We build handling equipment for heavy fabrication shops, about 20 units a year. Our customers weld nozzles, flanges and branches on to vessels and pipe. They turn each piece with a crane and chains, which is slow and puts welders under hanging loads. They need a floor-standing, two-axis welding positioner that tilts and turns the work while one person welds.

Heavy work is clamped to the table. Pipe is held in a 500 mm three-jaw scroll chuck to DIN 6350 (420 mm register, six M16 on 458 mm), and its far end lies on the customer's roller stands. These run on two ASCE 30 rails at 840 mm centres; the first 1.5 m of track comes with the machine.

Working height changes between jobs, not during them. A 5 t crane is at hand. The hall is dry, with grinding dust and spatter. Fingers must be kept out of moving gears and gaps (ISO 13854). After an emergency stop or a power cut, nothing may restart by itself.

| Need | Target or limit |
|---|---|
| Load on the table | 6,000 kg, centre up to 175 mm ahead of the table face and 100 mm off the turning axis |
| Rated torque | tilt 27 kN m, rotation 6.5 kN m |
| Tilt | at least 120° from flat, 0.2 rpm, holds without power |
| Rotation | endless, 0.05 to 0.5 rpm |
| Height of the flat table | from 1,400 mm or less to 1,500 mm or more |
| Work that turns clear of the frame, table upright | 2,250 mm diameter, with clamps on its rim |
| Table | at least 1,100 mm across, for M20 clamps |
| Floor space without track | 2.0 m wide, 2.4 m long |
| Mass with chuck | at most 4,000 kg |
| Weld return current | 700 A |
| Supply; electrical enclosure | 400 V, three-phase, 16 A; IP54 |

**Design reasoning**

**1. What the load asks for**

The load weighs 6,000 × 9.81 = 58.9 kN. If the tilt axis lies 190 mm behind the table face, the load's centre is √(365² + 100²) = 378 mm from it, which gives 22.3 kN m. Table, adapter and chuck add about 1.4 kN m, so the rated 27 kN m leaves room for friction. Off-centre work asks 58.9 × 0.1 = 5.9 kN m of the rotation drive.

**2. A cradle behind the table, not arms beside the work**

A yoke could put the tilt axis through the load's centre and save most of the torque. Its arms would have to stand outside 2,250 mm of work, and the floor space is 2,000 mm wide. So a box cradle swings between two trunnions behind the table.

The 190 mm is what the stack needs: table 29.5, spider 45, ring gear 59.5, a gap of 21, the cradle's deck 25, and 10 to the axis.

The front foot's edge lies 385 mm ahead of the axis, so the rated load stays inside it. Anchor holes serve longer work in the chuck.

**3. Height by pins and crane**

Motor-driven screws would have to carry the overhung load all day for a move made between jobs. Instead the housing slides on four square posts, 100 × 12, and one 40 mm pin on each side passes through two sleeves and two posts. Five settings put the flat table at 1,270 to 1,710 mm. At the top one, work of 2 × √(1,170² + 497.5²) = 2,540 mm clears the beams, which leaves about 145 mm round a 2,250 mm piece for clamps. The setting below leaves only 28 mm.

The load hangs 1,100 mm ahead of the front posts, and the post rows are 400 mm apart. Each front post carries about 139 kN with the load central. With its centre 100 mm to one side, one post carries 58.9 × 1,500/400 × 0.61 + 28 = 163 kN. That is 163,000/(2 × 8 × 40) = 255 MPa of bearing on the sleeve walls, in S355. The front sleeves are welded to the back of a box beam of front plate, shelf and floor, which leads their load to the side plates.

Each base beam bends with about 46.5 kN m. Its section modulus of 415 cm³ gives 112 MPa.

**4. Tilting through 135°**

A hydraulic cylinder on a crank loses lever at both ends: cos 67.5° leaves 38 % of it. A toothed sector keeps its full 504 mm radius throughout.

- The tooth force is 27/0.504 = 54 kN, on a sector 99.5 mm wide at module 6. The sector is hardened C45 and its pinion hardened 42CrMo4.
- The ratio is 400 × 56/21 × 168/25 = 7,168. A 1.5 kW motor gives 10.1 N m × 7,168 × 0.45 = 32.6 kN m.
- The inverter's limit of 110 % caps this at 36 kN m. The reducer then sees 2,140 N m and 36 kN at its pinion, against 2,600 N m and 40 kN.
- Worms start badly. At an efficiency of 0.28 and 140 % motor torque, 28 kN m breaks them away.
- The spring brake holds 16 × 7,168 = 115 kN m, even without help from the worms.

The cradle turns on 100 mm pins in bronze bushes. The pinion has a 0.12° lead correction, because the housing gives under load.

**5. Turning, and the way back for weld current**

A slewing ring would join bearing and gear, but it wants a stiff, flat seat all round on both sides. An open spider and a 25 mm deck don't offer that. A hollow spindle in two taper roller bearings needs only bored seats. With the bearings' middles 178 mm apart, the load puts 58.9 × 521/178 = 172 kN on the front one, which a 32036 carries several times over at this speed.

The ratio is 450 × 132/21 = 2,829. The motor could give 12.8 kN m, so the inverter limits it to 9 kN m. That already brings the reducer's pinion to 25 kN, its full rating. The motor has a separately driven fan, since it runs at 5 Hz for 0.05 rpm.

Weld current must not cross the bearings. Two 400 A brushes press on the back of the ring gear, and the bolted joints from adapter to table and from spider to gear are left bare.

**6. Table and chuck**

The 1,250 mm table has 24 mm keyhole slots for M20 clamps. The chuck sits on a 950 mm adapter, which comes off for table work. A spigot ring carries its weight and a 20 mm pin its torque.

**7. Keeping fingers out**

Rolled sleeves round the tilt pinions stand 5 mm from the mating gears. A guard in two halves surrounds the ring gear, and a cover over the table's ribs turns a smooth face to it. The top flanges are cut back to leave 30 mm beside the swinging deck.

**8. Bought parts and wiring**

Motors, reducers, bearings, chuck, rails and switchgear are bought. Motor, fan, earth and weld leads cross the tilt axis in one slack loop between two cleats. Two roller switches end the tilt, with welded stops 2° behind them. The rotation relays latch, and drop out on a stop or power cut.

**Making 20 a year**

- Frame, housing, cradle and table: laser-cut plate and sawn tube, welded. Patterns for castings would serve too few machines. Seats are bored after welding, so bosses and faces carry stock.
- Gears: cut from plate or bar, hobbed, induction-hardened, ground on their seats.
- Shafts, trunnion pins, bushes, bearing tube: turned. Height pins: sawn from bright bar, with a turned nose.
- Covers, cabinet, guards: laser-cut sheet, folded or rolled.

**Assembly and service**

1. Weld the base; weld and bore the housing.
2. Fit cross shaft, nip guards and tilt drive; lower the housing over the posts and pin it.
3. Build the cradle with spindle, sector and brushes; crane it in, grind the thrust shims to suit, push in the trunnion pins.
4. Bolt on the table with its ring gear, then the rotation drive from behind, then the guards.
5. Fit adapter and chuck, cabinet, cables and covers. Set torque limits; test stops and brake.

The rotation drive and both guard halves come off with the table in place. For a height change the crane takes one eye above the lifted mass's centre, with the table upright and bare: adapter and chuck come off first, which leaves 2,570 kg; with them on, the housing would hang askew on the posts.

**Check against the brief**

| Target | Verdict |
|---|---|
| 6,000 kg at 175 and 100 mm | met by calculation; proof load to be tested |
| 27 and 6.5 kN m | running at full speed: met, with 32.6 from the motor and 9 at the rotation's torque limit; rotation at 0.05 rpm: not shown, as 70 % motor torque gives 6.5 only if the worms still reach 0.33, so their efficiency at 5 Hz must be measured and the limit there set to suit; starting: an estimated 28 and, with 0.24 for the flatter 45:1 worm, 6.9, to be tested, as the worms' efficiency at rest is uncertain |
| Tilt 120°, 0.2 rpm, holds | met: 135°; 0.198 rpm at 50 Hz, and the inverter adds the last percent; brake holds 115 kN m |
| Rotation 0.05 to 0.5 rpm | 0.5 met; steadiness at 0.05 to be tested |
| Table height | met: 1,270 to 1,710 mm |
| Work of 2,250 mm | met at the top setting only: 2,540 mm, less an estimated 15 mm for pin play and sag |
| Table 1,100 mm, M20 | met: 1,250 mm, 24 mm slots |
| Floor 2.0 × 2.4 m | met: 1.76 × 2.14 m over feet, beams and door buttons, and 2.27 m long while the table's corners swing past the beams |
| 4,000 kg | met: 3,520 kg with track |
| 700 A | met by rating: brushes 2 × 400 A, sockets 2 × 500 A; even sharing between the two to be tested |
| 400 V, 16 A | met: two motors of 3.5 A |
| IP54 | to be tested |
| ISO 13854, no restart | provided; to be tested on the first machine |
| Chuck and track | met: 500 mm chuck on a 420 mm register, six M16 on 458 mm; 1.5 m of ASCE 30 track at 840 mm centres |
| Dust and spatter | spindle and cross-shaft bearings are sealed; gear wear in dust isn't shown and needs a trial |

Weak spots:

- The full 6,000 kg is for the table. Work whose centre lies 1 m ahead of the tilt axis may weigh only about 2,200 kg, unless roller stands share it.
- The rotation reducer has no spare pinion load at the torque limit. A start may take 100 % motor torque instead of 70 %, which overloads the pinion if the worms' efficiency then tops 0.32. Before release the start limit must be set from the measured value, or a reducer for more than 25 kN chosen.
- Changing height needs an empty table, without adapter and chuck, and a crane.

design.py (build123d, millimetres) builds the pieces and their assembly, and ends with product, the parts list, where each made piece names the folder of its shop programs. Its other words: bodies: what moves as one, the first standing still; joins: how the copies of a body hold; joints: a tree, each at 0 in the pose drawn; stops: copies that meet at the end of a range; couples: gears, screws, belts and cables; followers: pushed along until they touch; cables: drawn only; order: each copy with the way it comes from, and how far; show: about six seconds of the product at work; carries: the load of its use; yearly: how many are made in a year; spec: the ratings, loads, sizes and flows of such a product; drives: what moves each axis; tools: tool points with their payload. Part 1 of 4:

FILE: design.py
"""Two-axis welding positioner for 6 t, with a square table, a 500 mm three-jaw chuck and the first length of its pipe track.

The tilt axis runs along x at y = 0. The table stands upright and faces -y.
"""

import math
from collections import namedtuple

from build123d import *


# Axes
AXIS_Z = 1150
OVERHANG = 190  # tilt axis to table face
TILT_DOWN, TILT_UP = -45, 90  # from the upright table; 90 lays it flat
HEIGHTS = (-70, 0, 120, 240, 370)  # pin settings, flat table from 1270 to 1710; at the top, work of 2500 clears the beams under full load

# Shop standards
BEND_RATIO = 1.5  # inside radius of a bend, in thicknesses
EDGE = 1  # lead-in chamfer of turned pieces
PITCH = {3: 0.5, 4: 0.7, 5: 0.8, 6: 1, 8: 1.25, 10: 1.5, 12: 1.75, 16: 2, 20: 2.5, 24: 3, 36: 4}
CLEAR = {3: 3.4, 4: 4.5, 5: 5.5, 6: 6.6, 8: 9, 10: 11, 12: 13.5, 16: 17.5, 20: 22}
HEXAGON = {4: (7, 2.8, 3.2), 6: (10, 4, 5.2), 8: (13, 5.3, 6.8), 10: (16, 6.4, 8.4), 12: (18, 7.5, 10.8), 16: (24, 10, 14.8), 20: (30, 12.5, 18), 24: (36, 15, 21.5), 36: (55, 22.5, 31)}  # flats, head, nut
SOCKET = {4: (7, 3), 6: (10, 5), 16: (24, 14), 20: (30, 17)}  # ISO 4762 head and key
PAN = {3: (5.6, 2.4), 4: (8, 3.1)}  # ISO 7045 head and its height
Washer = namedtuple("Washer", "outside bore thickness")
M4_WASHER, M16_WASHER, CLAMP_WASHER = Washer(9, 4.3, 0.8), Washer(30, 17, 3), Washer(50, 21, 6)
WIDE_WASHER, WEDGE_WASHER, TOOTHED_WASHER = Washer(18, 6.4, 1.6), Washer(25.4, 17, 3.4), Washer(11, 6.4, 0.7)

# Feet and track
FOOT_W, FOOT_H, FOOT_WALL = 200, 80, 6
FOOT_LEFT, FOOT_RIGHT = -780, 975
FOOT_YS = (-285, 1010)
FOOT_HOLES, ANCHOR_D = (FOOT_LEFT + 40, 0, FOOT_RIGHT - 40), 25
TRACK_Y = FOOT_YS[0] - FOOT_W / 2
TRACK_LEFT, TRACK_RIGHT, TRACK_T = -750, 550, 10
TRACK_L = 1500  # the first length of a 7500 mm track
RAIL_X, RAIL_H, RAIL_HEAD, RAIL_WEB = 420, 79, 43, 8  # ASCE 30 rail, as wide as it is high
RAIL_STOP_W, RAIL_STOP_H, RAIL_STOP_T = 60, 90, 8
TAB_XS, TAB_W, TAB_T, TAB_L, TAB_ANGLE = (-275, -15, 255), 50, 10, 100, 30

# Beams: the IPE 270 section is welded from plates
BEAM_X, BEAM_W, BEAM_H, FLANGE_T, WEB_T = 565, 135, 270, 10, 8
BEAM_FRONT, BEAM_REAR = -680, 1210
BEAM_TOP = FOOT_H + BEAM_H
WEB_H = BEAM_H - 2 * FLANGE_T
NOSE_Y, NOSE_HOLE, NOSE_SCALLOP, SCALLOP_R = BEAM_FRONT + WEB_H, 105, 140, 220
CROSS_Y, CROSS_W, CROSS_TAB = 620, 170, 200
CROSS_LINE = [(-(BEAM_H - FLANGE_T) / 2, CROSS_W), (-(BEAM_H - FLANGE_T) / 2, FLANGE_T / 2), ((BEAM_H - FLANGE_T) / 2, FLANGE_T / 2), ((BEAM_H - FLANGE_T) / 2, CROSS_W)]
TIMBER_X, TIMBER_Y, TIMBER_W, TIMBER_H, TIMBER_L = 580, 625, 80, 30, 600
BLOCK_X, BLOCK_Y, BLOCK_W, BLOCK_L = 665, -170, 200, 740

# Height setting: one long pin on each side goes in from behind, through both sleeves and both posts
POST_X, POST_YS = 460, (735, 1135)
POST_W, POST_WALL, POST_L, LIFT_SPARE = 100, 12, 690, 5  # the stop bolts lie so far above the highest setting
GUSSET_T, GUSSET_SNIPE = 10, 12
SLEEVE_W, SLEEVE_WALL, SLEEVE_L = 120, 8, 210
SLEEVE_NOTCH_W, SLEEVE_NOTCH_L, SLEEVE_NOTCH_R = 40, 15, 12  # it takes the stop bolt's head at the highest setting
FLOOR_OPENING = 116  # it passes the fillet weld round a post's foot at the lowest setting
PIN_Z, PIN_D, PIN_HOLE = 595, 40, 41
PIN_L, PIN_TAIL, PIN_NOSE, PIN_NOSE_L = 565, 65, 26, 25  # inside and outside the rear wall; the nose finds a hole that is 7 off
KEEPER_D, KEEPER_BORE, KEEPER_L, HANDLE_L = 60, 44, 40, 120
DROP_D, DROP_L, DROP_HOLE = 8, 80, 8.5
LIFT_X, LIFT_Y, LIFT_V, LIFT_R, LIFT_HOLE, LIFT_T, LIFT_FOOT = -45, 240, 228, 40, 30, 20, 150  # for a 4.75 t shackle, over the centre of the 2570 kg that are lifted

# Housing; heights marked V are measured from the tilt axis
HOUSING_X, SIDE_T = 590, 20
INNER_X = HOUSING_X - SIDE_T
HOUSING_Z = BEAM_TOP - HEIGHTS[0]
BOTTOM_V = HOUSING_Z - AXIS_Z
FLOOR_T = 25
FLOOR_Z = HOUSING_Z + FLOOR_T
REAR_Y, REAR_T, REAR_X = 1195, 15, 612
BOSS_D, BOSS_FACE, BOSS_L = 180, 600, 65
FRONT_ANGLE, TOP_ANGLE, EDGE_START = 43, 6.5, 45  # both edges are tangent to the boss, and start this far from it
FRONT_T, FRONT_ARM = 12, 80
SHELF_Z, SHELF_T = 570, 8
SHELF_VENT_D, SHELF_VENT_H = 10, 25  # it vents the box beam, this far above the floor
TOP_FLANGE_X, TOP_FLANGE_W, TOP_FLANGE_T, TOP_L = 570, 80, 10, 1205
FINGER_GAP, FLANGE_NOTCH_L = 30, 650  # the flange is cut back where the deck swings past, ISO 13854
LUG_YS, LUG_T, LUG_DROP, LUG_HOLE, LUG_EYE, LUG_SLIT = (95, 920), 15, 64, 66, 68, 12
LUG_OUTLINE = [(0, -118), (125, -21), (125, 30), (88, 61), (35, 61), (0, 50)]
EARTH_BOSS = (870, 910)  # y and z on the right side plate
PLATE_Y, PLATE_Z, PLATE_W, PLATE_H, PLATE_T = 940, 800, 135, 130, 1  # rating plate
COVER_X, COVER_START, COVER_T, COVER_LIP, COVER_LIP_X = 565, 705, 4, 35, 520
COVER_SCREWS = [(s, x) for s in (735, 955, 1175) for x in (-548, 548)]
COVER_LINE = [(COVER_START, COVER_LIP), (COVER_START, COVER_T / 2), (TOP_L, COVER_T / 2)]

# Top box, which carries an emergency stop on its back
SHEET_T = 2
BOX_X, BOX_S, BOX_W, BOX_D, BOX_H, BOX_EAR = 328, 1105, 160, 100, 100, 26
BOX_SCREWS = [(x * (BOX_W / 2 + 17), z) for x in (-1, 1) for z in (30, 75)]
BOX_LINE = [(-BOX_W / 2 - BOX_EAR, BOX_D - SHEET_T / 2), (-BOX_W / 2, BOX_D - SHEET_T / 2), (-BOX_W / 2, SHEET_T / 2), (BOX_W / 2, SHEET_T / 2), (BOX_W / 2, BOX_D - SHEET_T / 2), (BOX_W / 2 + BOX_EAR, BOX_D - SHEET_T / 2)]
BRACKET_LEFT, BRACKET_RIGHT, BRACKET_KNEE, BRACKET_LOW, BRACKET_H, BRACKET_FOOT = -106, 124, 57, 92, 135, 50
BRACKET_LINE = [(COVER_T / 2, BRACKET_H), (COVER_T / 2, COVER_T / 2), (BRACKET_FOOT, COVER_T / 2)]
BRACKET_SCREWS = [(32, -85), (32, 85)]
BOX_STOP_Z = 60

# Trunnions
TRUNNION_D, TRUNNION_PLAY, TRUNNION_HEAD, TRUNNION_HEAD_L = 100, 0.04, 118, 10
RECESS_D, RECESS_L = 138, 12
LOCK_X, LOCK_L, LOCK_TAP, PULLER_TAP = 553, 60, 44, 24  # lock screw through the boss into the pin
BUSH_D, BUSH_PRESS, BUSH_PLAY = 120, 0.1, 0.15  # pressing closes the bore by 0.08
BUSH_FLANGE, BUSH_FLANGE_T, SHIM_T, SHIM_BORE = 165, 5, 4.7, 101  # each shim is ground to suit, so that the cradle floats 0.3 each way
HUB_X, HUB_L, HUB_D, HUB_STEP = 425, 100, 170, 150
NIPPLE_X = 483

# Cradle
CHEEK_X, CHEEK_T, CHEEK_NOSE, CHEEK_V, FAN_R, FAN_HALF = 435, 30, 100, 225, 420, 84
FAN_SEAT_R, FAN_FACED, CHEEK_VENTS = 295, 1, [(150, -130), (150, 130)]  # the sector's seat is faced square to the tilt axis
DECK_Y, DECK_T, DECK_TOP, DECK_BOTTOM, DECK_EAR, DECK_CLIP = -10, 25, 590, -425, 520, 80
BACK_Y, BACK_T, BEAM_V, CRADLE_WEB_T = 190, 20, 200, 20
TUBE_Y, TUBE_L, TUBE_D, TUBE_SHOULDER, TUBE_BORE = -75, 300, 330, 340, 220
CAGE_D, CAGE_L = 252, 36  # room behind the front cup for the cage and for a drift; the 32036 asks for 247 to 264
WELD_GAP = 0.5
CAP_T, CAP_SPIGOT, CAP_PCD, CAP_TAP, CAP_NIPPLE_R = 18, 8, 285, 20, 105
STOP_R, STOP_X, STOP_T, STOP_BASE, STOP_TIP = 380, 470, 40, 240, 50  # the block takes 95 kN at the peak torque, 160 MPa on its face
STOP_LUG_W, STOP_LUG_L, STOP_SPARE = 50, 20, 2  # the lugs meet the block so many degrees past the range
SWITCH_ANGLE, SWITCH_RS, SWITCH_X, SWITCH_TIP = -20, (210, 150), 499, 468.5
SWITCH_L, SWITCH_W, SWITCH_T, SWITCH_HOLE_X, SWITCH_PITCH = 49, 40, 16, 524, 25
SWITCH_ROLLER, SWITCH_TRIP, SWITCH_TRAVEL, SWITCH_SET = 12, 2, 5, 3  # slots let each switch be set by 3 each way
SWITCH_PLATE_X, SWITCH_PLATE_T, SWITCH_PLATE_EDGE = 510, 5, 30
CAM_W, CAM_H, CAM_L, CAM_RAMP = 20, 8, 30, 30

# Spindle, with tapered roller bearings 32036 and 32032
Taper = namedtuple("Taper", "bore outside width cup roller count")
FRONT_BEARING, REAR_BEARING = Taper(180, 280, 64, 48, 22, 28), Taper(160, 240, 51, 38, 18, 30)
RACE_ANGLE = 16
FRONT_CUP_Y, REAR_CUP_Y = 10, 130
SEAT_PRESS, CUP_PRESS = 0.04, 0.04  # m6 on the shafts, N7 in the tube
SEAL_W, FRONT_SEAL_D, REAR_SEAL_D, SEAL_RING = 15, 250, 150, 30
SPINDLE_BORE, SPINDLE_NOSE, NOSE_L = 120, 160, 20
SHOULDER_D, SHOULDER_L, WAIST_D, RELIEF_D, RELIEF_L = 205, 4, 170, 155, 6
NUT_PITCH, NUT_OD, NUT_L = 3, 210, 32  # KMT 32
SPINDLE_END, TABLE_PCD, TABLE_SCREWS, TABLE_TAP = 245, 205, 12, 36  # M20, each pulled with 47 kN at the peak torque
SPIGOT_PLAY = 0.04

# Table
TABLE_W, TABLE_CLIP, TABLE_T, TABLE_HOLE = 1250, 150, 29.5, 250  # ground from 30 plate after welding
SLOT_W, KEYHOLE_D = 24, 42
RADIAL_KEYHOLE = 55  # it passes an adapter bolt with its washer
EDGE_SLOT, EDGE_SLOT_IN, EDGE_SLOT_OUT = 565, 197, 368
DIAGONAL_IN, DIAGONAL_OUT, RADIAL_IN, RADIAL_OUT = 535, 660, 380, 500
SPIDER_T, SPIDER_SEAT, SPIDER_HUB, SPIDER_IN, SPIDER_OUT = 49, 45, 350, 560, 700  # hub and ring are faced from 50 plate
RIB_W, RIB_R, RIBS, RIB_COVER_R, RIB_COVER_T = 40, 540, 8, 545, 3  # the cover turns a smooth face to the guard
TABLE_BACK = TABLE_T - OVERHANG
SPIDER_Y, RING_Y = TABLE_BACK + SPIDER_T, TABLE_BACK + SPIDER_SEAT
FIXTURE_NUTS = [(594, 89), (593, 164), (602, 257), (614, 322)]  # radius and angle
FIXTURE_D, FIXTURE_L = 36, 54  # DIN 6330
ADAPTER_D, ADAPTER_T, ADAPTER_PCD, COUNTERBORE_D, COUNTERBORE_L = 950, 26, 870, 26, 17
PILOT_IN, PILOT_NOSE, PILOT_NOSE_L, PILOT_DROP, PILOT_PRESS = 24, 154, 6, 6.5, 0.08  # the centring ring enters the bore that also takes the spindle
PILOT_BORE, PILOT_MOUTH, PILOT_COLLAR, PILOT_COLLAR_L = 130, 180, 210, 6
DRIVE_PIN_D, DRIVE_PIN_L, DRIVE_PIN_IN, DRIVE_PIN_HOLE, DRIVE_PIN_AT = 20, 40, 18, 20.5, (380, 45)  # radius and angle

# Chuck; its back has the DIN 6350 register of 420 with six M16 on 458
CHUCK_D, CHUCK_L, CHUCK_BORE, REGISTER_D, REGISTER_L, CHUCK_PCD = 500, 135, 200, 420, 4, 458
REGISTER_PLAY = 0.1
JAW_ANGLES, KEY_ANGLES = (90, 210, 330), (30, 150, 270)
JAW_W, JAW_IN, JAW_OUT, JAW_Z, JAW_TOP, JAW_GROOVE_Z, JAW_GROOVE = 54, 125, 290, 96, 138, 117, 12
TOP_JAW = [(118, JAW_TOP), (255, JAW_TOP), (255, 220), (196, 220), (196, 200), (172, 200), (172, 180), (118, 180)]
JAW_SCREWS = [(146, 159, 50), (225, 199, 90)]  # radius, seat and length
TENON_R, TENON_W, TENON_H = 185, 19, 6  # the cross tenon of an ISO 3442 two-piece jaw
JAW_CLOSE, JAW_OPEN = 90, 30
SCROLL_IN, SCROLL_OUT, SCROLL_Z, SCROLL_PITCH, SCROLL_RATIO = 260, 430, 72, 16, 8
KEY_Z, KEY_HEAD, KEY_SHANK, KEY_SQUARE = 50, 43, 36, 19
OILER = (196, 28)  # radius and angle
EYE_ANGLE, EYE_Z, EYE_SEAT = 137, 95, 249.5

MODULE, PRESSURE_ANGLE, BACKLASH, HOB_TIP = 6, 20, 0.3, 1.2
RING_TEETH, RING_W, RING_BORE, RING_PCD, RING_BOLTS = 132, 59.5, 480, 630, 16  # ground from 60 plate
DRIVE_TEETH, DRIVE_W, DRIVE_HUB, DRIVE_RECESS, DRIVE_RECESS_L = 21, 64, 100, 80, 20
SECTOR_TEETH, SECTOR_CUT, SECTOR_W, SECTOR_IN, SECTOR_BOLT_R = 168, 69, 99.5, 300, 360  # ground from 100 plate
TILT_TEETH, TILT_W, WHEEL_TEETH, WHEEL_W, WHEEL_HUB, WHEEL_HUB_L = 25, 110, 56, 60, 130, 40
TILT_HELIX = 0.12  # degrees, right-handed: the pinion's lead correction, so that its teeth bear over their width when the housing gives under load
DOWEL_D, DOWEL_L = 12, 80
END_PLATE_D, END_PLATE_T = 76, 6
Key = namedtuple("Key", "width height length shaft hub count")  # DIN 6885; two keys count as one and a half
SHAFT_KEY = Key(22, 14, 200, 9, 5.4, 2)  # 160 MPa in the wheel at the rated torque, 220 at the peak
TILT_KEY, ROTATION_KEY = Key(18, 11, 90, 7, 4.4, 2), Key(16, 10, 70, 6, 4.3, 2)  # 120 MPa at most at the rated torques, 170 at the peaks
PINION_V = MODULE * (RING_TEETH + DRIVE_TEETH) / 2
GUARD_R, GUARD_T, GUARD_H, HOOD_R, GUARD_TAB, GUARD_TAB_HOLE = 410, 3, 77, 77, 32, 20
GUARD_SEAM = 0.2  # degrees each way between the guard's halves, which come off with the table in place
PAD_W, PAD_H, PAD_T, PAD_HOLE, PAD_PIN_L = 450, 250, 20, 20, 40  # the rotation reducer's pad shifts 2 each way to set the mesh, and is then pinned
PAD_BOLT_X, PAD_BOLT_VS, PINION_HOLE, HEAD_HOLE = 195, (-24, 96), 150, 28  # heights from the pinion; the deck's holes for it and for the reducer's bolt heads

# Tilt drive
TILT_LINE = -25  # the cross shaft and the reducer lie on this line from the tilt axis
SHAFT_R = MODULE * (SECTOR_TEETH + TILT_TEETH) / 2
REDUCER_R = SHAFT_R + MODULE * (WHEEL_TEETH + DRIVE_TEETH) / 2
WALL_X, WALL_T = -159, 20
WALL_OUTLINE = [(415, -330), (415, -135), (660, -135), (REAR_Y, -400)]
SHAFT_D, COLLAR_D, PINION_X, SPACER_L = 80, 90, -440, 12
ROLLER_BORE, ROLLER_OD, ROLLER_W, ROLLER_SHOULDER = 60, 110, 34, 70  # sealed spherical roller bearing
SHAFT_END = 2
CARTRIDGE_D, CARTRIDGE_L, CARTRIDGE_FLANGE, CARTRIDGE_FLANGE_T, CARTRIDGE_PCD = 135, 61, 190, 15, 165
CARTRIDGE_SHOULDER, CARTRIDGE_RELIEF, CARTRIDGE_RELIEF_L, FLOAT = 25, 98, 10, 1.5  # the float takes up the welded walls' spacing
NIP_GAP, NIP_ROOM, NIP_SEAM = 5, 9, 1  # a guard stands too near the mating gear for a finger; its seam is in degrees each way
LID_HOLE = 40  # for the end bolt and its socket
BORED_PLAY = 0.1  # of a spigot in a bored seat

# Double worm reducers and IEC B5 motors
Reducer = namedtuple("Reducer", "worm_a case_d first_x journal shaft pinion_l key ratio newton_metres kilonewtons")
TILT_REDUCER = Reducer(150, 310, 220, 80, 65, 118, TILT_KEY, 40, 2600, 40)
ROTATION_REDUCER = Reducer(130, 270, 200, 70, 55, 98, ROTATION_KEY, 45, 1800, 25)
FIRST_A, FIRST_RATIO, CASE_FACE, CASE_L, BELL_Z, BELL_T = 75, 10, 250, 170, 240, 15
CASE_SPIGOT, CASE_PCD, WORM_D, INPUT_D, RUN = 180, 215, 55, 37, 0.1
WHEEL_KEY = Key(20, 12, 100, 7.5, 4.9, 1)
Motor = namedtuple("Motor", "flange flange_t pcd bolt spigot neck shaft shaft_l body stator length box box_out")
ROTATION_MOTOR = Motor(200, 11, 165, 10, 130, 137, 24, 50, 174, 213, 300, 98, 134)  # frame 90L, with its own fan
TILT_MOTOR = ROTATION_MOTOR._replace(length=325)  # the same frame, with brake
COWL_T, COWL_LUG = 3, 14
BRAKE_D, BRAKE_L, BRAKE_PCD, BRAKE_DISC, BRAKE_DISC_T = 138, 55, 122, 108, 10

# Weld return and cable cleats
BRUSH_R, BRUSH_ANGLES, BRUSH_D, BRUSH_L = 362, (-75, -105), 45, 60
HOLDER_D, HOLDER_NOSE, HOLDER_L, HOLDER_FLANGE, HOLDER_FLANGE_T, HOLDER_PCD, HOLDER_END, HOLDER_HOLE = 60, 35, 107, 100, 12, 80, 10, 22
SPRING_OD, SPRING_WIRE, SPRING_COILS, SPRING_FREE = 40, 3, 4, 75
SPRING_FITTED = DECK_Y - HOLDER_NOSE + HOLDER_L - HOLDER_END - RING_Y - RING_W - BRUSH_L
SOCKETS, SOCKET_D = [(365, 890), (365, 960)], 30
CLEAT_L, CLEAT_W, CLEAT_H, CLEAT_SCREW = 180, 20, 35, 80  # of both halves together
CLEAT_SQUEEZE = 0.9
CLEAT_HOLES = [(-58, 18), (-32, 18), (-8, 11), (10, 7), (26, 6), (42, 6), (58, 6)]  # weld leads, motor, fan, earth, limit switches
CRADLE_CLEAT_X, HOUSING_CLEAT, CRADLE_EARTH = 300, (560, -170), (215, 100)

# Cabinet, IP54, seen from behind and from its middle
CABINET_Z, CABINET_W, CABINET_H, CABINET_D, CABINET_RETURN, DOOR_LIP = 780, 600, 500, 210, 32, 18
CABINET_BOLTS = [(u, v) for u in (-250, 250) for v in (-210, 150)]
DOOR_W, HINGE_VS, HINGE_D, HINGE_L, HINGE_PIN, HINGE_LIFT, HINGE_RING = 594, (-170, 170), 12, 60, 7, 22, 1
SILL_W, GASKET_W, GASKET_T, DOOR_GAP, GASKET_SIZE = 18, 14, 3, 2, (574, 496)  # the door squeezes the foam by a third
TONGUE_L, TONGUE_W, TONGUE_LAP, TONGUE_PRESS, DOOR_LOCK_L = 45, 18, 10, 0.04, 18
TONGUE_RAMP, TONGUE_LEAD = 6, 2  # its bevelled edges draw the door on to the gasket
DOOR_CLIPS, WALL_CLIPS = [(228, -60), (236, 132), (-50, 110)], [(-130, 34), (100, 69)]  # the door's wires hang slack between them; the latter as v and level
ENTRIES, ENTRY_GLAND, ENTRY_D = [(-200, 205), (-120, 205), (-40, 205)], 40, 60  # glands that reach through the rear wall
GLANDS, GLAND_Z, GLAND_D = (200, 30, -30), 85, 20  # mains, pendant and pedal
PANEL_W, PANEL_TOP, PANEL_BOTTOM, PANEL_T, PANEL_GAP = 530, 170, -230, 4, 10
PANEL_Z = SHEET_T + PANEL_GAP + PANEL_T
INVERTER, TILT_INVERTER, INVERTER_SIZE, INVERTER_HOLES = (-180, 40), (-10, 40), (108, 140, 150), (90, 124)
SUPPLY, SUPPLY_SIZE, SUPPLY_HOLES = (-180, -150), (100, 110, 110), (80, 94)
CARD, CARD_W, CARD_H, CARD_T, CARD_HOLES, STANDOFF_L = (0, -130), 160, 100, 1.6, (150, 90), 10
HEADER_H = 12  # 5.08 mm plug headers
CARD_PLUGS = {"supply": (-54, 41), "brake": (-33, 41), "tilt": (-8, 41), "limits": (20, 41), "inverter": (51, 41), "pendant": (30, -41), "pedal": (-30, -41), "stops": (-54, -41)}
DIN_H, DIN_RAILS = 7.5, [(160, 70, 180), (175, -130, 130)]  # middle and length
Module = namedtuple("Module", "rail u width height depth poles")
BREAKER, MAIN_CONTACTOR, SAFETY_RELAY = Module(0, 205, 54, 85, 70, 3), Module(0, 145, 45, 80, 90, 4), Module(0, 100, 22.5, 99, 110, 3)
TERMINALS = Module(1, 175, 96, 50, 42, 16)
DEVICE_HOLE, MUSHROOM = 22.3, [(29.5, 11), (18, 9), (40, 19)]
ISOLATOR, DOOR_STOP, RESET, LAMP = (170, -60), (60, 170), (-20, 170), (140, 170)
EARTH_STUD, DOOR_EARTH, HOUSING_EARTH = (-90, -205), (206, -205), (200, 1060)  # the last as x and z on the rear wall
VENTS, VENT_W, GRILLE_W, GRILLE_H, GRILLE_L = [(-170, -150), (-170, 150)], 124, 148, 6, 18  # in the door: a filter fan below the inverters, and its outlet above
AIR_FAN_W, AIR_FAN_L = 119, 38
PENDANT_SIZE, PEDAL, PLUG = (80, 280, 60), (-250, 1650), (-520, 1640)
CABINET_LINE = [(-CABINET_W / 2 + CABINET_RETURN, CABINET_D - SHEET_T / 2), (-(CABINET_W - SHEET_T) / 2, CABINET_D - SHEET_T / 2), (-(CABINET_W - SHEET_T) / 2, SHEET_T / 2),
                ((CABINET_W - SHEET_T) / 2, SHEET_T / 2), ((CABINET_W - SHEET_T) / 2, CABINET_D - SHEET_T / 2), (CABINET_W / 2 - CABINET_RETURN, CABINET_D - SHEET_T / 2)]
DOOR_V = CABINET_H / 2 + 3 * SHEET_T
DOOR_LINE = [(-DOOR_V, DOOR_LIP), (-DOOR_V, SHEET_T / 2), (DOOR_V, SHEET_T / 2), (DOOR_V, DOOR_LIP)]

UP = (Align.CENTER, Align.CENTER, Align.MIN)
DOWN = (Align.CENTER, Align.CENTER, Align.MAX)
CUT = Mode.SUBTRACT


# Geometry that several pieces share

def sin(angle):
    return math.sin(math.radians(angle))


def cos(angle):
    return math.cos(math.radians(angle))


def polar(radius, angle):
    return radius * cos(angle), radius * sin(angle)


def bolt_circle(diameter, count, first=0, centre=(0, 0)):
    return [(centre[0] + x, centre[1] + y) for x, y in (polar(diameter / 2, first + 360 * k / count) for k in range(count))]


def corners(pitch, centre=(0, 0)):
    return [(centre[0] + a * pitch[0] / 2, centre[1] + b * pitch[1] / 2) for a in (-1, 1) for b in (-1, 1)]


def on_front(along, inward=0):
    """(y, v) of a point along the housing's sloping front."""
    return along * cos(FRONT_ANGLE) + (inward - BOSS_D / 2) * sin(FRONT_ANGLE), (inward - BOSS_D / 2) * cos(FRONT_ANGLE) - along * sin(FRONT_ANGLE)


def front_length(v, inward=0):
    return ((inward - BOSS_D / 2) * cos(FRONT_ANGLE) - v) / sin(FRONT_ANGLE)


def top_height(y):
    return (BOSS_D / 2 - y * sin(TOP_ANGLE)) / cos(TOP_ANGLE)


def tip_diameter(teeth):
    return MODULE * (teeth + 2)


def notch_angle(radius, teeth, mate):
    """Half the angle of a pinion's guard that its mate's tips, with their gap, sweep away."""
    outside, distance = radius + GUARD_T, MODULE * (teeth + mate) / 2
    return math.ceil(math.degrees(math.acos((distance ** 2 + outside ** 2 - (tip_diameter(mate) / 2 + NIP_GAP) ** 2) / (2 * distance * outside))))


def through(points, d):
    """Holes along z through the part that is being built."""
    with Locations(*points):
        Cylinder(d / 2, 1000, mode=CUT)


def rod(d, start, end, mode=Mode.ADD):
    """A round bar, or with CUT a bore, between two points of the part that is being built."""
    way = Vector(end) - Vector(start)
    add(Solid.make_cylinder(d / 2, way.length, Plane(start, z_dir=way)), mode=mode)


def blind_tap(d, at, along, depth):
    """A blind tapped hole: its thread, and three pitches of core hole below."""
    at, along = Vector(at), Vector(along)
    rod(d, at, at + along * depth, CUT)
    rod(round(d - PITCH[d] + 0.01, 1), at, at + along * (depth + 3 * PITCH[d]), CUT)


def contour(steps, inside=False):
    """(r, z) along a row of (diameter, length) from z = 0, with a chamfer on every edge that stands out. A third size makes a row a cone that starts at that diameter."""
    out, z, points = -1 if inside else 1, 0, []
    for k, (d, length, *nose) in enumerate(steps):
        before, after = (out * (d - steps[j][0]) if 0 <= j < len(steps) else math.inf for j in (k - 1, k + 1))
        if nose:
            points.append((nose[0] / 2, z))
            z += length
            continue
        points += [(d / 2 - out * EDGE, z), (d / 2, z + EDGE)] if before > 2 * EDGE else [(d / 2, z)]
        z += length
        points += [(d / 2, z - EDGE), (d / 2 - out * EDGE, z)] if after > 2 * EDGE else [(d / 2, z)]
    return points


def lathe_section(outside, inside=()):
    """Half the section of a turned piece; a bore that is shorter than the piece is blind, from z = 0."""
    length, depth = sum(s[1] for s in outside), sum(s[1] for s in inside)
    bore = contour(inside, True) if inside else [(0, 0)]
    if inside and depth < length - 0.01:
        bore[-2:] = [(inside[-1][0] / 2, depth), (0, depth)]
    with BuildSketch(Plane.XZ) as section:
        Polygon(*contour(outside), *([(0, length)] if bore[-1][0] == 0 else []), *bore[::-1], align=None)
    return section.sketch


def folded_section(line, t):
    """Section, in XZ, of a sheet that is bent at right angles along this middle line."""
    line = [Vector(p) for p in line]
    normals = [(b - a).normalized().rotate(Axis.Z, 90) for a, b in zip(line, line[1:])]
    mitres = [normals[0], *(a + b for a, b in zip(normals, normals[1:])), normals[-1]]
    with BuildSketch(Plane.XZ) as section:
        Polygon(*[p - m * (t / 2) for p, m in zip(line, mitres)], *[p + m * (t / 2) for p, m in zip(line, mitres)][::-1], align=None)
        for k in range(1, len(line) - 1):
            inward = mitres[k] * (t / 2 * normals[k - 1].cross(normals[k]).Z)
            fillet(section.vertices().sort_by_distance(line[k] - inward)[0], (BEND_RATIO + 1) * t)
            fillet(section.vertices().sort_by_distance(line[k] + inward)[0], BEND_RATIO * t)
    return section.sketch


def gear_face(teeth, addendum=MODULE):
    """An involute spur gear with one tooth on +x, and the root fillet that the hob's tip leaves."""
    pitch_r, slope = MODULE * teeth / 2, math.tan(math.radians(PRESSURE_ANGLE))
    base_r, tip_r, depth = pitch_r * cos(PRESSURE_ANGLE), pitch_r + addendum, 1.25 * MODULE - HOB_TIP
    flat = math.pi * MODULE / 4 + BACKLASH / 2 - depth * slope - HOB_TIP / cos(PRESSURE_ANGLE)

    def involute(r):
        angle = math.acos(base_r / r)
        return math.tan(angle) - angle

    def on_flank(r):
        return r, math.degrees((math.pi / 2 - BACKLASH / MODULE) / teeth + involute(pitch_r) - involute(r))

    def on_fillet(x):
        reach = 1 + HOB_TIP / math.hypot(x, depth)
        across, up = x * reach, pitch_r - depth * reach
        return math.hypot(across, up), math.degrees(math.pi / teeth - math.atan2(across, up) + (x - flat) / pitch_r)

    side = [on_fillet(depth / slope * share) for share in (0, 0.1, 0.25, 0.5, 1)]
    side += [on_flank(side[-1][0] + (tip_r - side[-1][0]) * share) for share in (0.2, 0.45, 0.7, 1)]
    rise, fall = ([Vector(polar(r, hand * angle)) for r, angle in side] for hand in (-1, 1))
    tooth = [Edge.make_spline(rise), Edge.make_three_point_arc(rise[-1], (tip_r, 0), fall[-1]), Edge.make_spline(fall),
             Edge.make_three_point_arc(fall[0], polar(side[0][0], 180 / teeth), rise[0].rotate(Axis.Z, 360 / teeth))]
    face = Face(Wire([edge.rotate(Axis.Z, 360 * k / teeth) for k in range(teeth) for edge in tooth]))
    return face if face.normal_at().Z > 0 else -face


def tube_section(width, height, wall):
    with BuildSketch() as section:
        RectangleRounded(width, height, 2 * wall)
        RectangleRounded(width - 2 * wall, height - 2 * wall, wall, mode=CUT)
    return section.sketch


def keyed_gear(teeth, blank, key, helix=0):
    """A hobbed gear on its turned blank, whose last row has the teeth; the first keyway lies on +x."""
    (tip, width), (bore, bore_l) = blank[0][-1], blank[1][0]
    length = sum(row[1] for row in blank[0])
    with BuildPart() as gear:
        revolve(lathe_section(*blank), Axis.Z)
        if helix:
            twist = math.degrees(width * math.tan(math.radians(helix)) / (MODULE * teeth / 2))
            section = gear_face(teeth, MODULE + EDGE).rotate(Axis.Z, -twist / 2)
            add(Solid.extrude_linear_with_rotation(section, (0, 0, 0), (0, 0, width), twist), mode=Mode.INTERSECT)
        else:
            with BuildSketch(Plane.XY.offset(length)):
                Circle(tip)
                add(gear_face(teeth), mode=CUT)
            extrude(amount=-width, mode=CUT)
        with PolarLocations(0, key.count):
            Box(bore / 2 + key.hub, key.width, bore_l, align=(Align.MIN, Align.CENTER, Align.MIN), mode=CUT)
    return gear.part


# Places and patterns that follow from the sizes

SHAFT_AT, REDUCER_AT = polar(SHAFT_R, TILT_LINE), polar(REDUCER_R, TILT_LINE)
CARTRIDGE_BOLTS = bolt_circle(CARTRIDGE_PCD, 6, 0, SHAFT_AT)
TILT_CASE_BOLTS, ROTATION_CASE_BOLTS = bolt_circle(CASE_PCD, 6, 0, REDUCER_AT), bolt_circle(CASE_PCD, 6, 0, (0, PINION_V))
SECTOR_MID, SECTOR_HALF = TILT_LINE + (TILT_UP + TILT_DOWN) / 2, 180 * SECTOR_CUT / SECTOR_TEETH
SECTOR_BOLTS, CHEEK_BOLTS = ([polar(SECTOR_BOLT_R, mid + a) for a in range(-63, 64, 18)] for mid in (0, SECTOR_MID))
SECTOR_DOWELS, CHEEK_DOWELS = ([polar(SECTOR_BOLT_R, mid + a) for a in range(-54, 55, 36)] for mid in (0, SECTOR_MID))
RING_HOLES, RING_DOWELS = bolt_circle(RING_PCD, RING_BOLTS), bolt_circle(RING_PCD, 2, 180 / RING_BOLTS)
TABLE_HOLES, CAP_HOLES = bolt_circle(TABLE_PCD, TABLE_SCREWS), bolt_circle(CAP_PCD, 6)
ADAPTER_HOLES, CHUCK_HOLES = bolt_circle(ADAPTER_PCD, 4), bolt_circle(CHUCK_PCD, 6)
DRIVE_PIN_HOLES = bolt_circle(2 * DRIVE_PIN_AT[0], 4, DRIVE_PIN_AT[1])  # the adapter goes on in any of its four positions
BRUSHES = [polar(BRUSH_R, a) for a in BRUSH_ANGLES]
HOLDER_SCREWS = [p for brush in BRUSHES for p in bolt_circle(HOLDER_PCD, 4, 45, brush)]
GUARD_ANGLES = (45, 135, 225, 315)
GUARD_SCREWS = [polar(GUARD_R + GUARD_T + GUARD_TAB_HOLE, a) for a in GUARD_ANGLES]
PAD_BOLTS, PAD_PINS = ([(s * PAD_BOLT_X, PINION_V + v) for s in (-1, 1) for v in vs] for vs in (PAD_BOLT_VS, [sum(PAD_BOLT_VS) / 2]))
GUARD_GAP = math.degrees(math.asin(HOOD_R / (GUARD_R + GUARD_T)))
WING_ARC = 90 - GUARD_GAP - GUARD_SEAM
HOOD_LEG = PINION_V - (GUARD_R + GUARD_T) * cos(GUARD_GAP)
BACK_TAPS = [(CRADLE_CLEAT_X, -CLEAT_SCREW), (CRADLE_CLEAT_X, CLEAT_SCREW), (CRADLE_EARTH[0], -CRADLE_EARTH[1])]
HOUSING_CLEAT_SCREWS, CLEAT_TAP = [(HOUSING_CLEAT[0], HOUSING_CLEAT[1] + s * CLEAT_SCREW) for s in (-1, 1)], 12
SWITCH_SCREWS = [(SWITCH_HOLE_X, r + s * SWITCH_PITCH / 2) for r in SWITCH_RS for s in (-1, 1)]
CAM_LIFT = CHEEK_X + CHEEK_T + CAM_H - SWITCH_TIP
CAM_LEAD = CAM_L / 2 + ((CAM_LIFT - SWITCH_TRIP - CAM_H / 2 - SWITCH_ROLLER / 2) * cos(CAM_RAMP) + SWITCH_ROLLER / 2) / sin(CAM_RAMP)  # each switch trips at the end of the range
POST_STOP_Z = FLOOR_Z + SLEEVE_L - SLEEVE_NOTCH_L + HEIGHTS[-1] + LIFT_SPARE + HEXAGON[10][0] / 2
FLOOR_Y = on_front(front_length(BOTTOM_V), FRONT_T)[0]
SHELF_Y, SHELF_REAR = on_front(front_length(SHELF_Z - SHELF_T - AXIS_Z, FRONT_T), FRONT_T)[0], POST_YS[0] - SLEEVE_W / 2
SHELF_LINE = [(SHELF_Y, SHELF_T / 2), (SHELF_REAR - SHELF_T / 2, SHELF_T / 2), (SHELF_REAR - SHELF_T / 2, SHELF_Z - FLOOR_Z)]
REAR_TAPS = [(-u, CABINET_Z + v) for u, v in CABINET_BOLTS]
FLANGE_TAPS = [(x - TOP_FLANGE_X, s) for s, x in COVER_SCREWS if x > 0]
BOX_GLAND = (BOX_S - BOX_D * 0.75, BOX_X)
COVER_HOLES = [(BOX_S + s, BOX_X - y) for s, y in BRACKET_SCREWS]
DIN_SCREWS = [(u + s * (length / 2 - 8), v) for u, v, length in DIN_RAILS for s in (-1, 1)]
UNIT_SCREWS = corners(INVERTER_HOLES, INVERTER) + corners(INVERTER_HOLES, TILT_INVERTER) + corners(SUPPLY_HOLES, SUPPLY)
CARD_SCREWS = corners(CARD_HOLES, CARD)
DOOR_LOCK = (CABINET_RETURN - CABINET_W / 2 + TONGUE_L - TONGUE_LAP, 0)
CABINET_R, HINGE_U = (BEND_RATIO + 1) * SHEET_T, (DOOR_W + HINGE_D) / 2
HINGE_W = CABINET_D - CABINET_R + math.sqrt((CABINET_R + HINGE_D / 2) ** 2 - (HINGE_U - CABINET_W / 2 + CABINET_R) ** 2)  # the barrel lies against the shell's corner
DOOR_SWING = 180 + math.degrees(math.atan2(HINGE_W, REAR_X - HINGE_U) - (CABINET_D + DOOR_GAP + SHEET_T - HINGE_W) / math.hypot(HINGE_W, REAR_X - HINGE_U))  # until it meets the rear wall
WHEEL_X, SEAT_L = PINION_X + TILT_W + WHEEL_HUB_L, TILT_W + WHEEL_HUB_L + WHEEL_W
ROLLER_XS = (CARTRIDGE_SHOULDER + FLOAT - HOUSING_X, WHEEL_X + WHEEL_W + SPACER_L)
SHAFT_X, KEY_X = ROLLER_XS[0] - SHAFT_END, PINION_X + SEAT_L / 2
DRIVE_OUT = {"Tilt": WALL_X - WHEEL_X + (DRIVE_W - WHEEL_W) / 2, "Rotation": PAD_T + DECK_T + GUARD_H}  # reducer face to the pinion's far side
NipGuard = namedtuple("NipGuard", "at radius length notch notch_l rim tabs")  # a rolled sleeve round a pinion; the mating gear runs through its notch
TILT_NIP_R, DRIVE_NIP_R = (tip_diameter(teeth) / 2 + NIP_ROOM for teeth in (TILT_TEETH, DRIVE_TEETH))
TILT_NIP = NipGuard(SHAFT_AT, TILT_NIP_R, INNER_X + WHEEL_X - NIP_GAP, notch_angle(TILT_NIP_R, TILT_TEETH, SECTOR_TEETH), TILT_W, WHEEL_HUB_L - NIP_GAP, (30, 210))
DRIVE_NIP = NipGuard(REDUCER_AT, DRIVE_NIP_R, DRIVE_OUT["Tilt"] - WALL_T + NIP_GAP, notch_angle(DRIVE_NIP_R, DRIVE_TEETH, WHEEL_TEETH), (DRIVE_W + WHEEL_W) / 2 + 2 * NIP_GAP, 0, (90, 270))
TILT_NIP_BOLTS, DRIVE_NIP_BOLTS = (bolt_circle(2 * (nip.radius + GUARD_T + GUARD_TAB_HOLE), 2, nip.tabs[0], nip.at) for nip in (TILT_NIP, DRIVE_NIP))

# Turned pieces, as rows of (diameter, length) outside and inside
TRUNNION_BOSS = [(BOSS_D, BOSS_L)], [(TRUNNION_D, BOSS_L - RECESS_L), (RECESS_D, RECESS_L)]
TRUNNION_L = BOSS_FACE - RECESS_L - HUB_X
TRUNNION_PIN = [(TRUNNION_D - TRUNNION_PLAY, TRUNNION_L), (TRUNNION_HEAD, TRUNNION_HEAD_L)], []
HUB_SHOULDER = CHEEK_X + CHEEK_T - HUB_X
CRADLE_BOSS = [(HUB_STEP, HUB_SHOULDER), (HUB_D, HUB_L - HUB_SHOULDER)], [(BUSH_D, HUB_L)]
BUSH = [(BUSH_D + BUSH_PRESS, HUB_L), (BUSH_FLANGE, BUSH_FLANGE_T)], [(TRUNNION_D + BUSH_PLAY, HUB_L + BUSH_FLANGE_T)]
BEARING_TUBE = ([(TUBE_D, DECK_Y - TUBE_Y), (TUBE_SHOULDER, BACK_Y - DECK_Y), (TUBE_D, TUBE_Y + TUBE_L - BACK_Y)],
                [(FRONT_BEARING.outside - CUP_PRESS, FRONT_CUP_Y - TUBE_Y), (CAGE_D, CAGE_L), (TUBE_BORE, REAR_CUP_Y - FRONT_CUP_Y - CAGE_L),
                 (REAR_BEARING.outside - CUP_PRESS, TUBE_Y + TUBE_L - REAR_CUP_Y)])
FRONT_CONE_Y, NUT_Y = FRONT_CUP_Y - FRONT_BEARING.width, REAR_CUP_Y + REAR_BEARING.width
SPINDLE = [(SPINDLE_NOSE - BORED_PLAY, NOSE_L), (FRONT_SEAL_D, FRONT_CONE_Y - SHOULDER_L - SPIDER_Y), (SHOULDER_D, SHOULDER_L),
           (FRONT_BEARING.bore + SEAT_PRESS, FRONT_BEARING.width + 2), (WAIST_D, REAR_CUP_Y - FRONT_CUP_Y - 7), (REAR_BEARING.bore + SEAT_PRESS, REAR_BEARING.width + 1), (RELIEF_D, RELIEF_L),
           (REAR_BEARING.bore, NUT_L), (REAR_SEAL_D, SPINDLE_END - NUT_Y - NUT_L - 2)], [(SPINDLE_BORE, SPINDLE_END - SPIDER_Y + NOSE_L)]
REAR_CAP = [(REAR_BEARING.outside - CUP_PRESS - SPIGOT_PLAY, CAP_SPIGOT), (TUBE_D, CAP_T)], [(REAR_SEAL_D + 6, CAP_SPIGOT + CAP_T - SEAL_W), (REAR_SEAL_D + SEAL_RING, SEAL_W)]
CROSS_SHAFT = [(ROLLER_BORE + SEAT_PRESS / 2, SHAFT_END + ROLLER_W), (ROLLER_SHOULDER, 5), (COLLAR_D, PINION_X - ROLLER_XS[0] - ROLLER_W - 5), (SHAFT_D - SPIGOT_PLAY / 2, SEAT_L - 1),
               (ROLLER_BORE + SEAT_PRESS / 2, 1 + SPACER_L + ROLLER_W + SHAFT_END)], []
TILT_PINION = [(tip_diameter(TILT_TEETH), TILT_W)], [(SHAFT_D, TILT_W)]
SPUR_WHEEL = [(WHEEL_HUB, WHEEL_HUB_L), (tip_diameter(WHEEL_TEETH), WHEEL_W)], [(SHAFT_D, WHEEL_HUB_L + WHEEL_W)]
DRIVE_PINION, ROTATION_PINION = (([(DRIVE_HUB, size.pinion_l - DRIVE_W), (tip_diameter(DRIVE_TEETH), DRIVE_W)], [(size.shaft, size.pinion_l - DRIVE_RECESS_L), (DRIVE_RECESS, DRIVE_RECESS_L)])
                                 for size in (TILT_REDUCER, ROTATION_REDUCER))
SPACER = [(COLLAR_D, SPACER_L - 4), (ROLLER_SHOULDER, 4)], [(ROLLER_BORE + 0.2, SPACER_L)]
CARTRIDGE = [(CARTRIDGE_D - BORED_PLAY, CARTRIDGE_L), (CARTRIDGE_FLANGE, CARTRIDGE_FLANGE_T)], [(ROLLER_OD, CARTRIDGE_L - CARTRIDGE_SHOULDER), (CARTRIDGE_RELIEF, CARTRIDGE_RELIEF_L)]
PILOT_SPIGOT, PILOT_SEAT = PILOT_IN + TABLE_T - PILOT_DROP, PILOT_DROP + ADAPTER_T + REGISTER_L - PILOT_COLLAR_L
CENTRING_RING = ([(SPINDLE_NOSE - BORED_PLAY, PILOT_NOSE_L, PILOT_NOSE), (SPINDLE_NOSE - BORED_PLAY, PILOT_SPIGOT - PILOT_NOSE_L), (CHUCK_BORE + PILOT_PRESS, PILOT_SEAT), (PILOT_COLLAR - 1, PILOT_COLLAR_L)],
                 [(PILOT_BORE, PILOT_SPIGOT + PILOT_DROP + PILOT_COLLAR_L), (PILOT_MOUTH, PILOT_SEAT - PILOT_DROP)])
BRUSH_HOLDER = [(HOLDER_D, HOLDER_NOSE), (HOLDER_FLANGE, HOLDER_FLANGE_T), (HOLDER_D, HOLDER_L - HOLDER_NOSE - HOLDER_FLANGE_T)], [(BRUSH_D + 0.3, HOLDER_L - HOLDER_END)]


# Base and track

def make_foot():
    with BuildPart() as foot:
        extrude(Plane.YZ.offset(FOOT_LEFT) * tube_section(FOOT_W, FOOT_H, FOOT_WALL), FOOT_RIGHT - FOOT_LEFT)
        through([(x, 0) for x in FOOT_HOLES], ANCHOR_D)
    return foot.part


def make_beam_web():
    with BuildPart() as web:
        with BuildSketch():
            Polygon((BEAM_FRONT, 0), (BEAM_REAR, 0), (BEAM_REAR, WEB_H), (NOSE_Y, WEB_H), (BEAM_FRONT, WEB_T), align=None)
            with Locations((NOSE_Y, WEB_H / 2)):
                Circle(NOSE_HOLE / 2, mode=CUT)
        extrude(amount=WEB_T)
    return web.part


def make_bottom_flange():
    with BuildPart() as flange:
        with BuildSketch():
            Rectangle(BEAM_W, BEAM_REAR - BEAM_FRONT, align=(Align.CENTER, Align.MIN))
        extrude(amount=FLANGE_T)
    return flange.part


def make_beam_flange():
    """The upper flange. Its inner corner is scalloped to clear the work; it is turned over for the left beam."""
    with BuildPart() as flange:
        with BuildSketch():
            with BuildLine():
                Polyline((-WEB_T, NOSE_Y), (BEAM_W / 2, NOSE_Y), (BEAM_W / 2, BEAM_REAR), (-BEAM_W / 2, BEAM_REAR), (-BEAM_W / 2, NOSE_Y + NOSE_SCALLOP))
                RadiusArc((-BEAM_W / 2, NOSE_Y + NOSE_SCALLOP), (-WEB_T, NOSE_Y), SCALLOP_R)
            make_face()
        extrude(amount=FLANGE_T)
    return flange.part


def make_cross_member():
    """A channel, whose web reaches in between the beams' flanges."""
    with BuildPart() as member:
        extrude(folded_section(CROSS_LINE, FLANGE_T), BEAM_X - BEAM_W / 2, both=True)
        Box(CROSS_TAB, 2 * BEAM_X - WEB_T, FLANGE_T, align=UP)
    return member.part


def make_post():
    with BuildPart() as post:
        extrude(tube_section(POST_W, POST_W, POST_WALL), POST_L)
        for height in HEIGHTS:
            rod(PIN_HOLE, (0, -POST_W, PIN_Z + height - BEAM_TOP), (0, POST_W, PIN_Z + height - BEAM_TOP), CUT)
        rod(10, (0, 0, POST_STOP_Z - BEAM_TOP), (-POST_W, 0, POST_STOP_Z - BEAM_TOP), CUT)  # M10 for the stop bolt
    return post.part


def make_post_gusset():
    """It stands under a wall of the post, and leads its load into the beam's web."""
    with BuildPart() as gusset:
        with BuildSketch() as outline:
            with Locations((-POST_W / 2, 0)):
                Rectangle(BEAM_X - WEB_T / 2 - POST_X + POST_W / 2, WEB_H, align=(Align.MIN, Align.CENTER))
            chamfer(outline.vertices().group_by(Axis.X)[-1], GUSSET_SNIPE)
        extrude(amount=GUSSET_T)
    return gusset.part


def make_floor_plate():
    with BuildPart() as plate:
        with BuildSketch():
            Rectangle(TRACK_RIGHT - TRACK_LEFT, TRACK_L, align=(Align.MIN, Align.MAX))
        extrude(amount=TRACK_T)
    return plate.part


def make_rail():
    half = [(RAIL_H / 2, 0), (RAIL_H / 2, 5), (RAIL_WEB / 2, 14), (RAIL_WEB / 2, RAIL_H - 23), (RAIL_HEAD / 2, RAIL_H - 19), (RAIL_HEAD / 2, RAIL_H)]
    with BuildPart() as rail:
        with BuildSketch(Plane.XZ) as section:
            Polygon(*half, *[(-x, z) for x, z in half[::-1]], align=None)
            fillet(section.vertices().group_by(Axis.Y)[-1], 7)
        extrude(amount=TRACK_L - RAIL_STOP_T)
    return rail.part


def make_rail_stop():
    with BuildPart() as stop:
        with BuildSketch() as outline:
            Rectangle(RAIL_STOP_W, RAIL_STOP_H, align=(Align.CENTER, Align.MIN))
            fillet(outline.vertices().group_by(Axis.Y)[-1], 4)
        extrude(amount=RAIL_STOP_T)
    return stop.part


def make_track_tab():
    """A flat that leans from the floor plate to the front foot."""
    low, high = TAB_T / 2 * cos(TAB_ANGLE) / sin(TAB_ANGLE), TAB_T / 2 * sin(TAB_ANGLE) / cos(TAB_ANGLE)
    with BuildPart() as tab:
        with BuildSketch():
            Polygon((low, -TAB_T / 2), (TAB_L - high, -TAB_T / 2), (TAB_L + high, TAB_T / 2), (-low, TAB_T / 2), align=None)
        extrude(amount=TAB_W / 2, both=True)
    return tab.part

def make_timber_strip():
    with BuildPart() as strip:
        Box(TIMBER_W, TIMBER_L, TIMBER_H, align=(Align.CENTER, Align.MIN, Align.CENTER))
    return strip.part


def make_packing_block():
    with BuildPart() as block:
        Box(BLOCK_W, BLOCK_L, FOOT_H, align=(Align.CENTER, Align.MIN, Align.CENTER))
    return block.part


def make_height_pin():
    """Its handle stops against the keeper, and the drop pin goes through both."""
    with BuildPart() as pin:
        with BuildSketch(Plane.XZ):
            Polygon((0, 0), (PIN_NOSE / 2, 0), (PIN_D / 2, PIN_NOSE_L), (PIN_D / 2, PIN_L + PIN_TAIL), (0, PIN_L + PIN_TAIL), align=None)
        revolve(axis=Axis.Z)
        rod(DROP_HOLE, (0, -PIN_D, PIN_L + KEEPER_L / 2), (0, PIN_D, PIN_L + KEEPER_L / 2), CUT)
        rod(DOWEL_D, (-PIN_D, 0, PIN_L + KEEPER_L + DOWEL_D / 2), (PIN_D, 0, PIN_L + KEEPER_L + DOWEL_D / 2), CUT)
    return pin.part


def make_pin_keeper():
    with BuildPart() as keeper:
        Cylinder(KEEPER_D / 2, KEEPER_L, align=UP)
        through([(0, 0)], KEEPER_BORE)
        rod(DROP_HOLE, (0, -KEEPER_D, KEEPER_L / 2), (0, KEEPER_D, KEEPER_L / 2), CUT)
    return keeper.part


# Housing

def side_outline():
    with BuildSketch() as outline:
        top_y = BOSS_D / 2 * sin(TOP_ANGLE) + EDGE_START * cos(TOP_ANGLE)
        Polygon((0, 0), on_front(EDGE_START), on_front(front_length(BOTTOM_V)), (REAR_Y, BOTTOM_V), (REAR_Y, top_height(REAR_Y)), (top_y, top_height(top_y)), align=None)
        Circle(BOSS_D / 2, mode=CUT)
    return outline.sketch


def make_right_side_plate():
    with BuildPart() as plate:
        extrude(side_outline(), SIDE_T)
        for y, v in HOUSING_CLEAT_SCREWS:
            blind_tap(6, (y, v, 0), (0, 0, 1), CLEAT_TAP)
    return plate.part


def make_left_side_plate():
    with BuildPart() as plate:
        extrude(side_outline(), SIDE_T)
        through([SHAFT_AT], CARTRIDGE_D)
        through(CARTRIDGE_BOLTS, 12)
        for y, v in TILT_NIP_BOLTS:
            blind_tap(6, (y, v, SIDE_T), (0, 0, -1), CLEAT_TAP)
    return plate.part


def make_trunnion_boss():
    z = LOCK_X - BOSS_FACE + BOSS_L
    with BuildPart() as boss:
        revolve(lathe_section(*TRUNNION_BOSS), Axis.Z)
        rod(CLEAR[16], (0, 0, z), (-BOSS_D, 0, z), CUT)
        rod(COUNTERBORE_D, (COUNTERBORE_L - BOSS_D / 2, 0, z), (-BOSS_D, 0, z), CUT)
    return boss.part


def make_trunnion_pin():
    with BuildPart() as pin:
        revolve(lathe_section(*TRUNNION_PIN), Axis.Z)
        blind_tap(16, (-TRUNNION_D / 2, 0, LOCK_X - HUB_X), (1, 0, 0), LOCK_TAP)
        blind_tap(12, (0, 0, TRUNNION_L + TRUNNION_HEAD_L), (0, 0, -1), PULLER_TAP)
    return pin.part


def make_front_plate():
    """The lower front plate, with an arm that stiffens the sloping edge of each side plate."""
    with BuildPart() as plate:
        with BuildSketch():
            with Locations((0, EDGE_START)):
                Rectangle(2 * INNER_X, front_length(BOTTOM_V) - EDGE_START, align=(Align.CENTER, Align.MIN))
            Rectangle(2 * (INNER_X - FRONT_ARM), front_length(SHELF_Z - AXIS_Z), align=(Align.CENTER, Align.MIN), mode=CUT)
        extrude(amount=FRONT_T)
    return plate.part


def make_top_flange():
    half, notch = TOP_FLANGE_W / 2, DECK_EAR + FINGER_GAP - TOP_FLANGE_X
    with BuildPart() as flange:
        with BuildSketch():
            Polygon((notch, EDGE_START), (half, EDGE_START), (half, TOP_L), (-half, TOP_L), (-half, FLANGE_NOTCH_L + half + notch), (notch, FLANGE_NOTCH_L), align=None)
        extrude(amount=TOP_FLANGE_T)
        through(FLANGE_TAPS, 8)
    return flange.part


def make_shelf():
    """It closes the lower front plate and the floor to a box beam."""
    vent_z = SHELF_Z - FLOOR_Z - SHELF_VENT_H
    with BuildPart() as shelf:
        extrude(folded_section(SHELF_LINE, SHELF_T), INNER_X, both=True)
        rod(SHELF_VENT_D, (SHELF_REAR - SHELF_T, 0, vent_z), (SHELF_REAR, 0, vent_z), CUT)
    return shelf.part


def make_housing_floor():
    corner = 2 * SLEEVE_WALL - (SLEEVE_W - FLOOR_OPENING) / 2
    with BuildPart() as floor:
        with BuildSketch():
            with Locations((0, FLOOR_Y)):
                Rectangle(2 * INNER_X, REAR_Y - FLOOR_Y, align=(Align.CENTER, Align.MIN))
            with Locations((-POST_X, POST_YS[0]), (POST_X, POST_YS[0])):
                RectangleRounded(FLOOR_OPENING, FLOOR_OPENING, corner, mode=CUT)
            with Locations((-POST_X, POST_YS[1] + FLOOR_OPENING / 2), (POST_X, POST_YS[1] + FLOOR_OPENING / 2)):
                RectangleRounded(FLOOR_OPENING, 2 * FLOOR_OPENING, corner, mode=CUT)
        extrude(amount=FLOOR_T)
    return floor.part


def make_sleeve():
    with BuildPart() as sleeve:
        extrude(tube_section(SLEEVE_W, SLEEVE_W, SLEEVE_WALL), SLEEVE_L)
        rod(PIN_HOLE, (0, -SLEEVE_W, PIN_Z - FLOOR_Z), (0, SLEEVE_W, PIN_Z - FLOOR_Z), CUT)
        with BuildSketch(Plane.YZ):
            with Locations((0, SLEEVE_L)):
                RectangleRounded(SLEEVE_NOTCH_W, 2 * SLEEVE_NOTCH_L, SLEEVE_NOTCH_R)
        extrude(amount=-SLEEVE_W, mode=CUT)
    return sleeve.part


def make_rear_wall():
    with BuildPart() as wall:
        with BuildSketch():
            with Locations((0, HOUSING_Z)):
                Rectangle(2 * REAR_X, top_height(REAR_Y + REAR_T) - BOTTOM_V, align=(Align.CENTER, Align.MIN))
        extrude(amount=REAR_T)
        through([(-POST_X, PIN_Z), (POST_X, PIN_Z)], KEEPER_BORE)
        through([(-u, CABINET_Z + v) for u, v in ENTRIES], ENTRY_D)
        through(SOCKETS, SOCKET_D + 0.5)
        through(REAR_TAPS, 8)
        through([HOUSING_EARTH], 6)
    return wall.part


def make_drive_wall():
    """It carries the tilt reducer and the cross shaft's inner bearing."""
    floor_v, shelf_v = FLOOR_Z - AXIS_Z, SHELF_Z - AXIS_Z
    with BuildPart() as wall:
        with BuildSketch() as outline:
            Polygon(*WALL_OUTLINE[::-1], (SHELF_Y + SHELF_T, shelf_v), (SHELF_REAR, shelf_v), (SHELF_REAR, floor_v), (REAR_Y, floor_v), align=None)
            fillet(outline.vertices().sort_by_distance(WALL_OUTLINE[1])[0], CARTRIDGE_FLANGE / 2)
        extrude(amount=WALL_T)
        through([SHAFT_AT], CARTRIDGE_D)
        through([REDUCER_AT], CASE_SPIGOT + BORED_PLAY)
        through(CARTRIDGE_BOLTS, 12)
        through(TILT_CASE_BOLTS, CLEAR[12])
        through(DRIVE_NIP_BOLTS, 6)
    return wall.part


def nip_guard(nip):
    """Its seam lies on -x and its notch on +x; a rim may close the notch to a window."""
    with BuildPart() as guard:
        with BuildSketch(Plane.XZ.rotated((0, 0, 180 + NIP_SEAM))):
            with Locations((nip.radius, 0)):
                Rectangle(GUARD_T, nip.length, align=Align.MIN)
        revolve(axis=Axis.Z, revolution_arc=360 - 2 * NIP_SEAM)
        with BuildSketch(Plane.XZ.rotated((0, 0, -nip.notch))):
            with Locations((nip.radius, nip.length - nip.rim)):
                Rectangle(4 * GUARD_T, nip.notch_l, align=(Align.CENTER, Align.MAX))
        revolve(axis=Axis.Z, revolution_arc=2 * nip.notch, mode=CUT)
    return guard.part


def make_tilt_nip_guard():
    """The side plate closes one end and the spur wheel the other."""
    return nip_guard(TILT_NIP)


def make_drive_nip_guard():
    """The drive wall closes one end and a lid the other."""
    return nip_guard(DRIVE_NIP)


def make_nip_guard_lid():
    with BuildPart() as lid:
        Cylinder(DRIVE_NIP.radius + GUARD_T, GUARD_T, align=UP)
        through([(0, 0)], LID_HOLE)
    return lid.part


def make_lifting_lug():
    with BuildPart() as lug:
        with BuildSketch():
            Polygon(*LUG_OUTLINE, align=None)
            with Locations((LUG_EYE, 0)):
                Circle(LUG_HOLE / 2, mode=CUT)
            Rectangle(2 * LUG_EYE, LUG_SLIT, mode=CUT)  # the cut's way in, which the side plate closes
        extrude(amount=LUG_T)
    return lug.part


def make_rating_plate():
    with BuildPart() as plate:
        with BuildSketch():
            RectangleRounded(PLATE_W, PLATE_H, 4)
        extrude(amount=PLATE_T)
    return plate.part


def make_stop_block():
    """Its wide foot spreads the lug's force over the side plate."""
    half = [(STOP_BASE / 2, 0), (STOP_BASE / 2, STOP_T / 2), (STOP_TIP / 2, INNER_X - STOP_X - STOP_T), (STOP_TIP / 2, INNER_X - STOP_X)]
    with BuildPart() as block:
        with BuildSketch():
            Polygon(*half, *[(-x, y) for x, y in half[::-1]], align=None)
        extrude(amount=STOP_T)
    return block.part
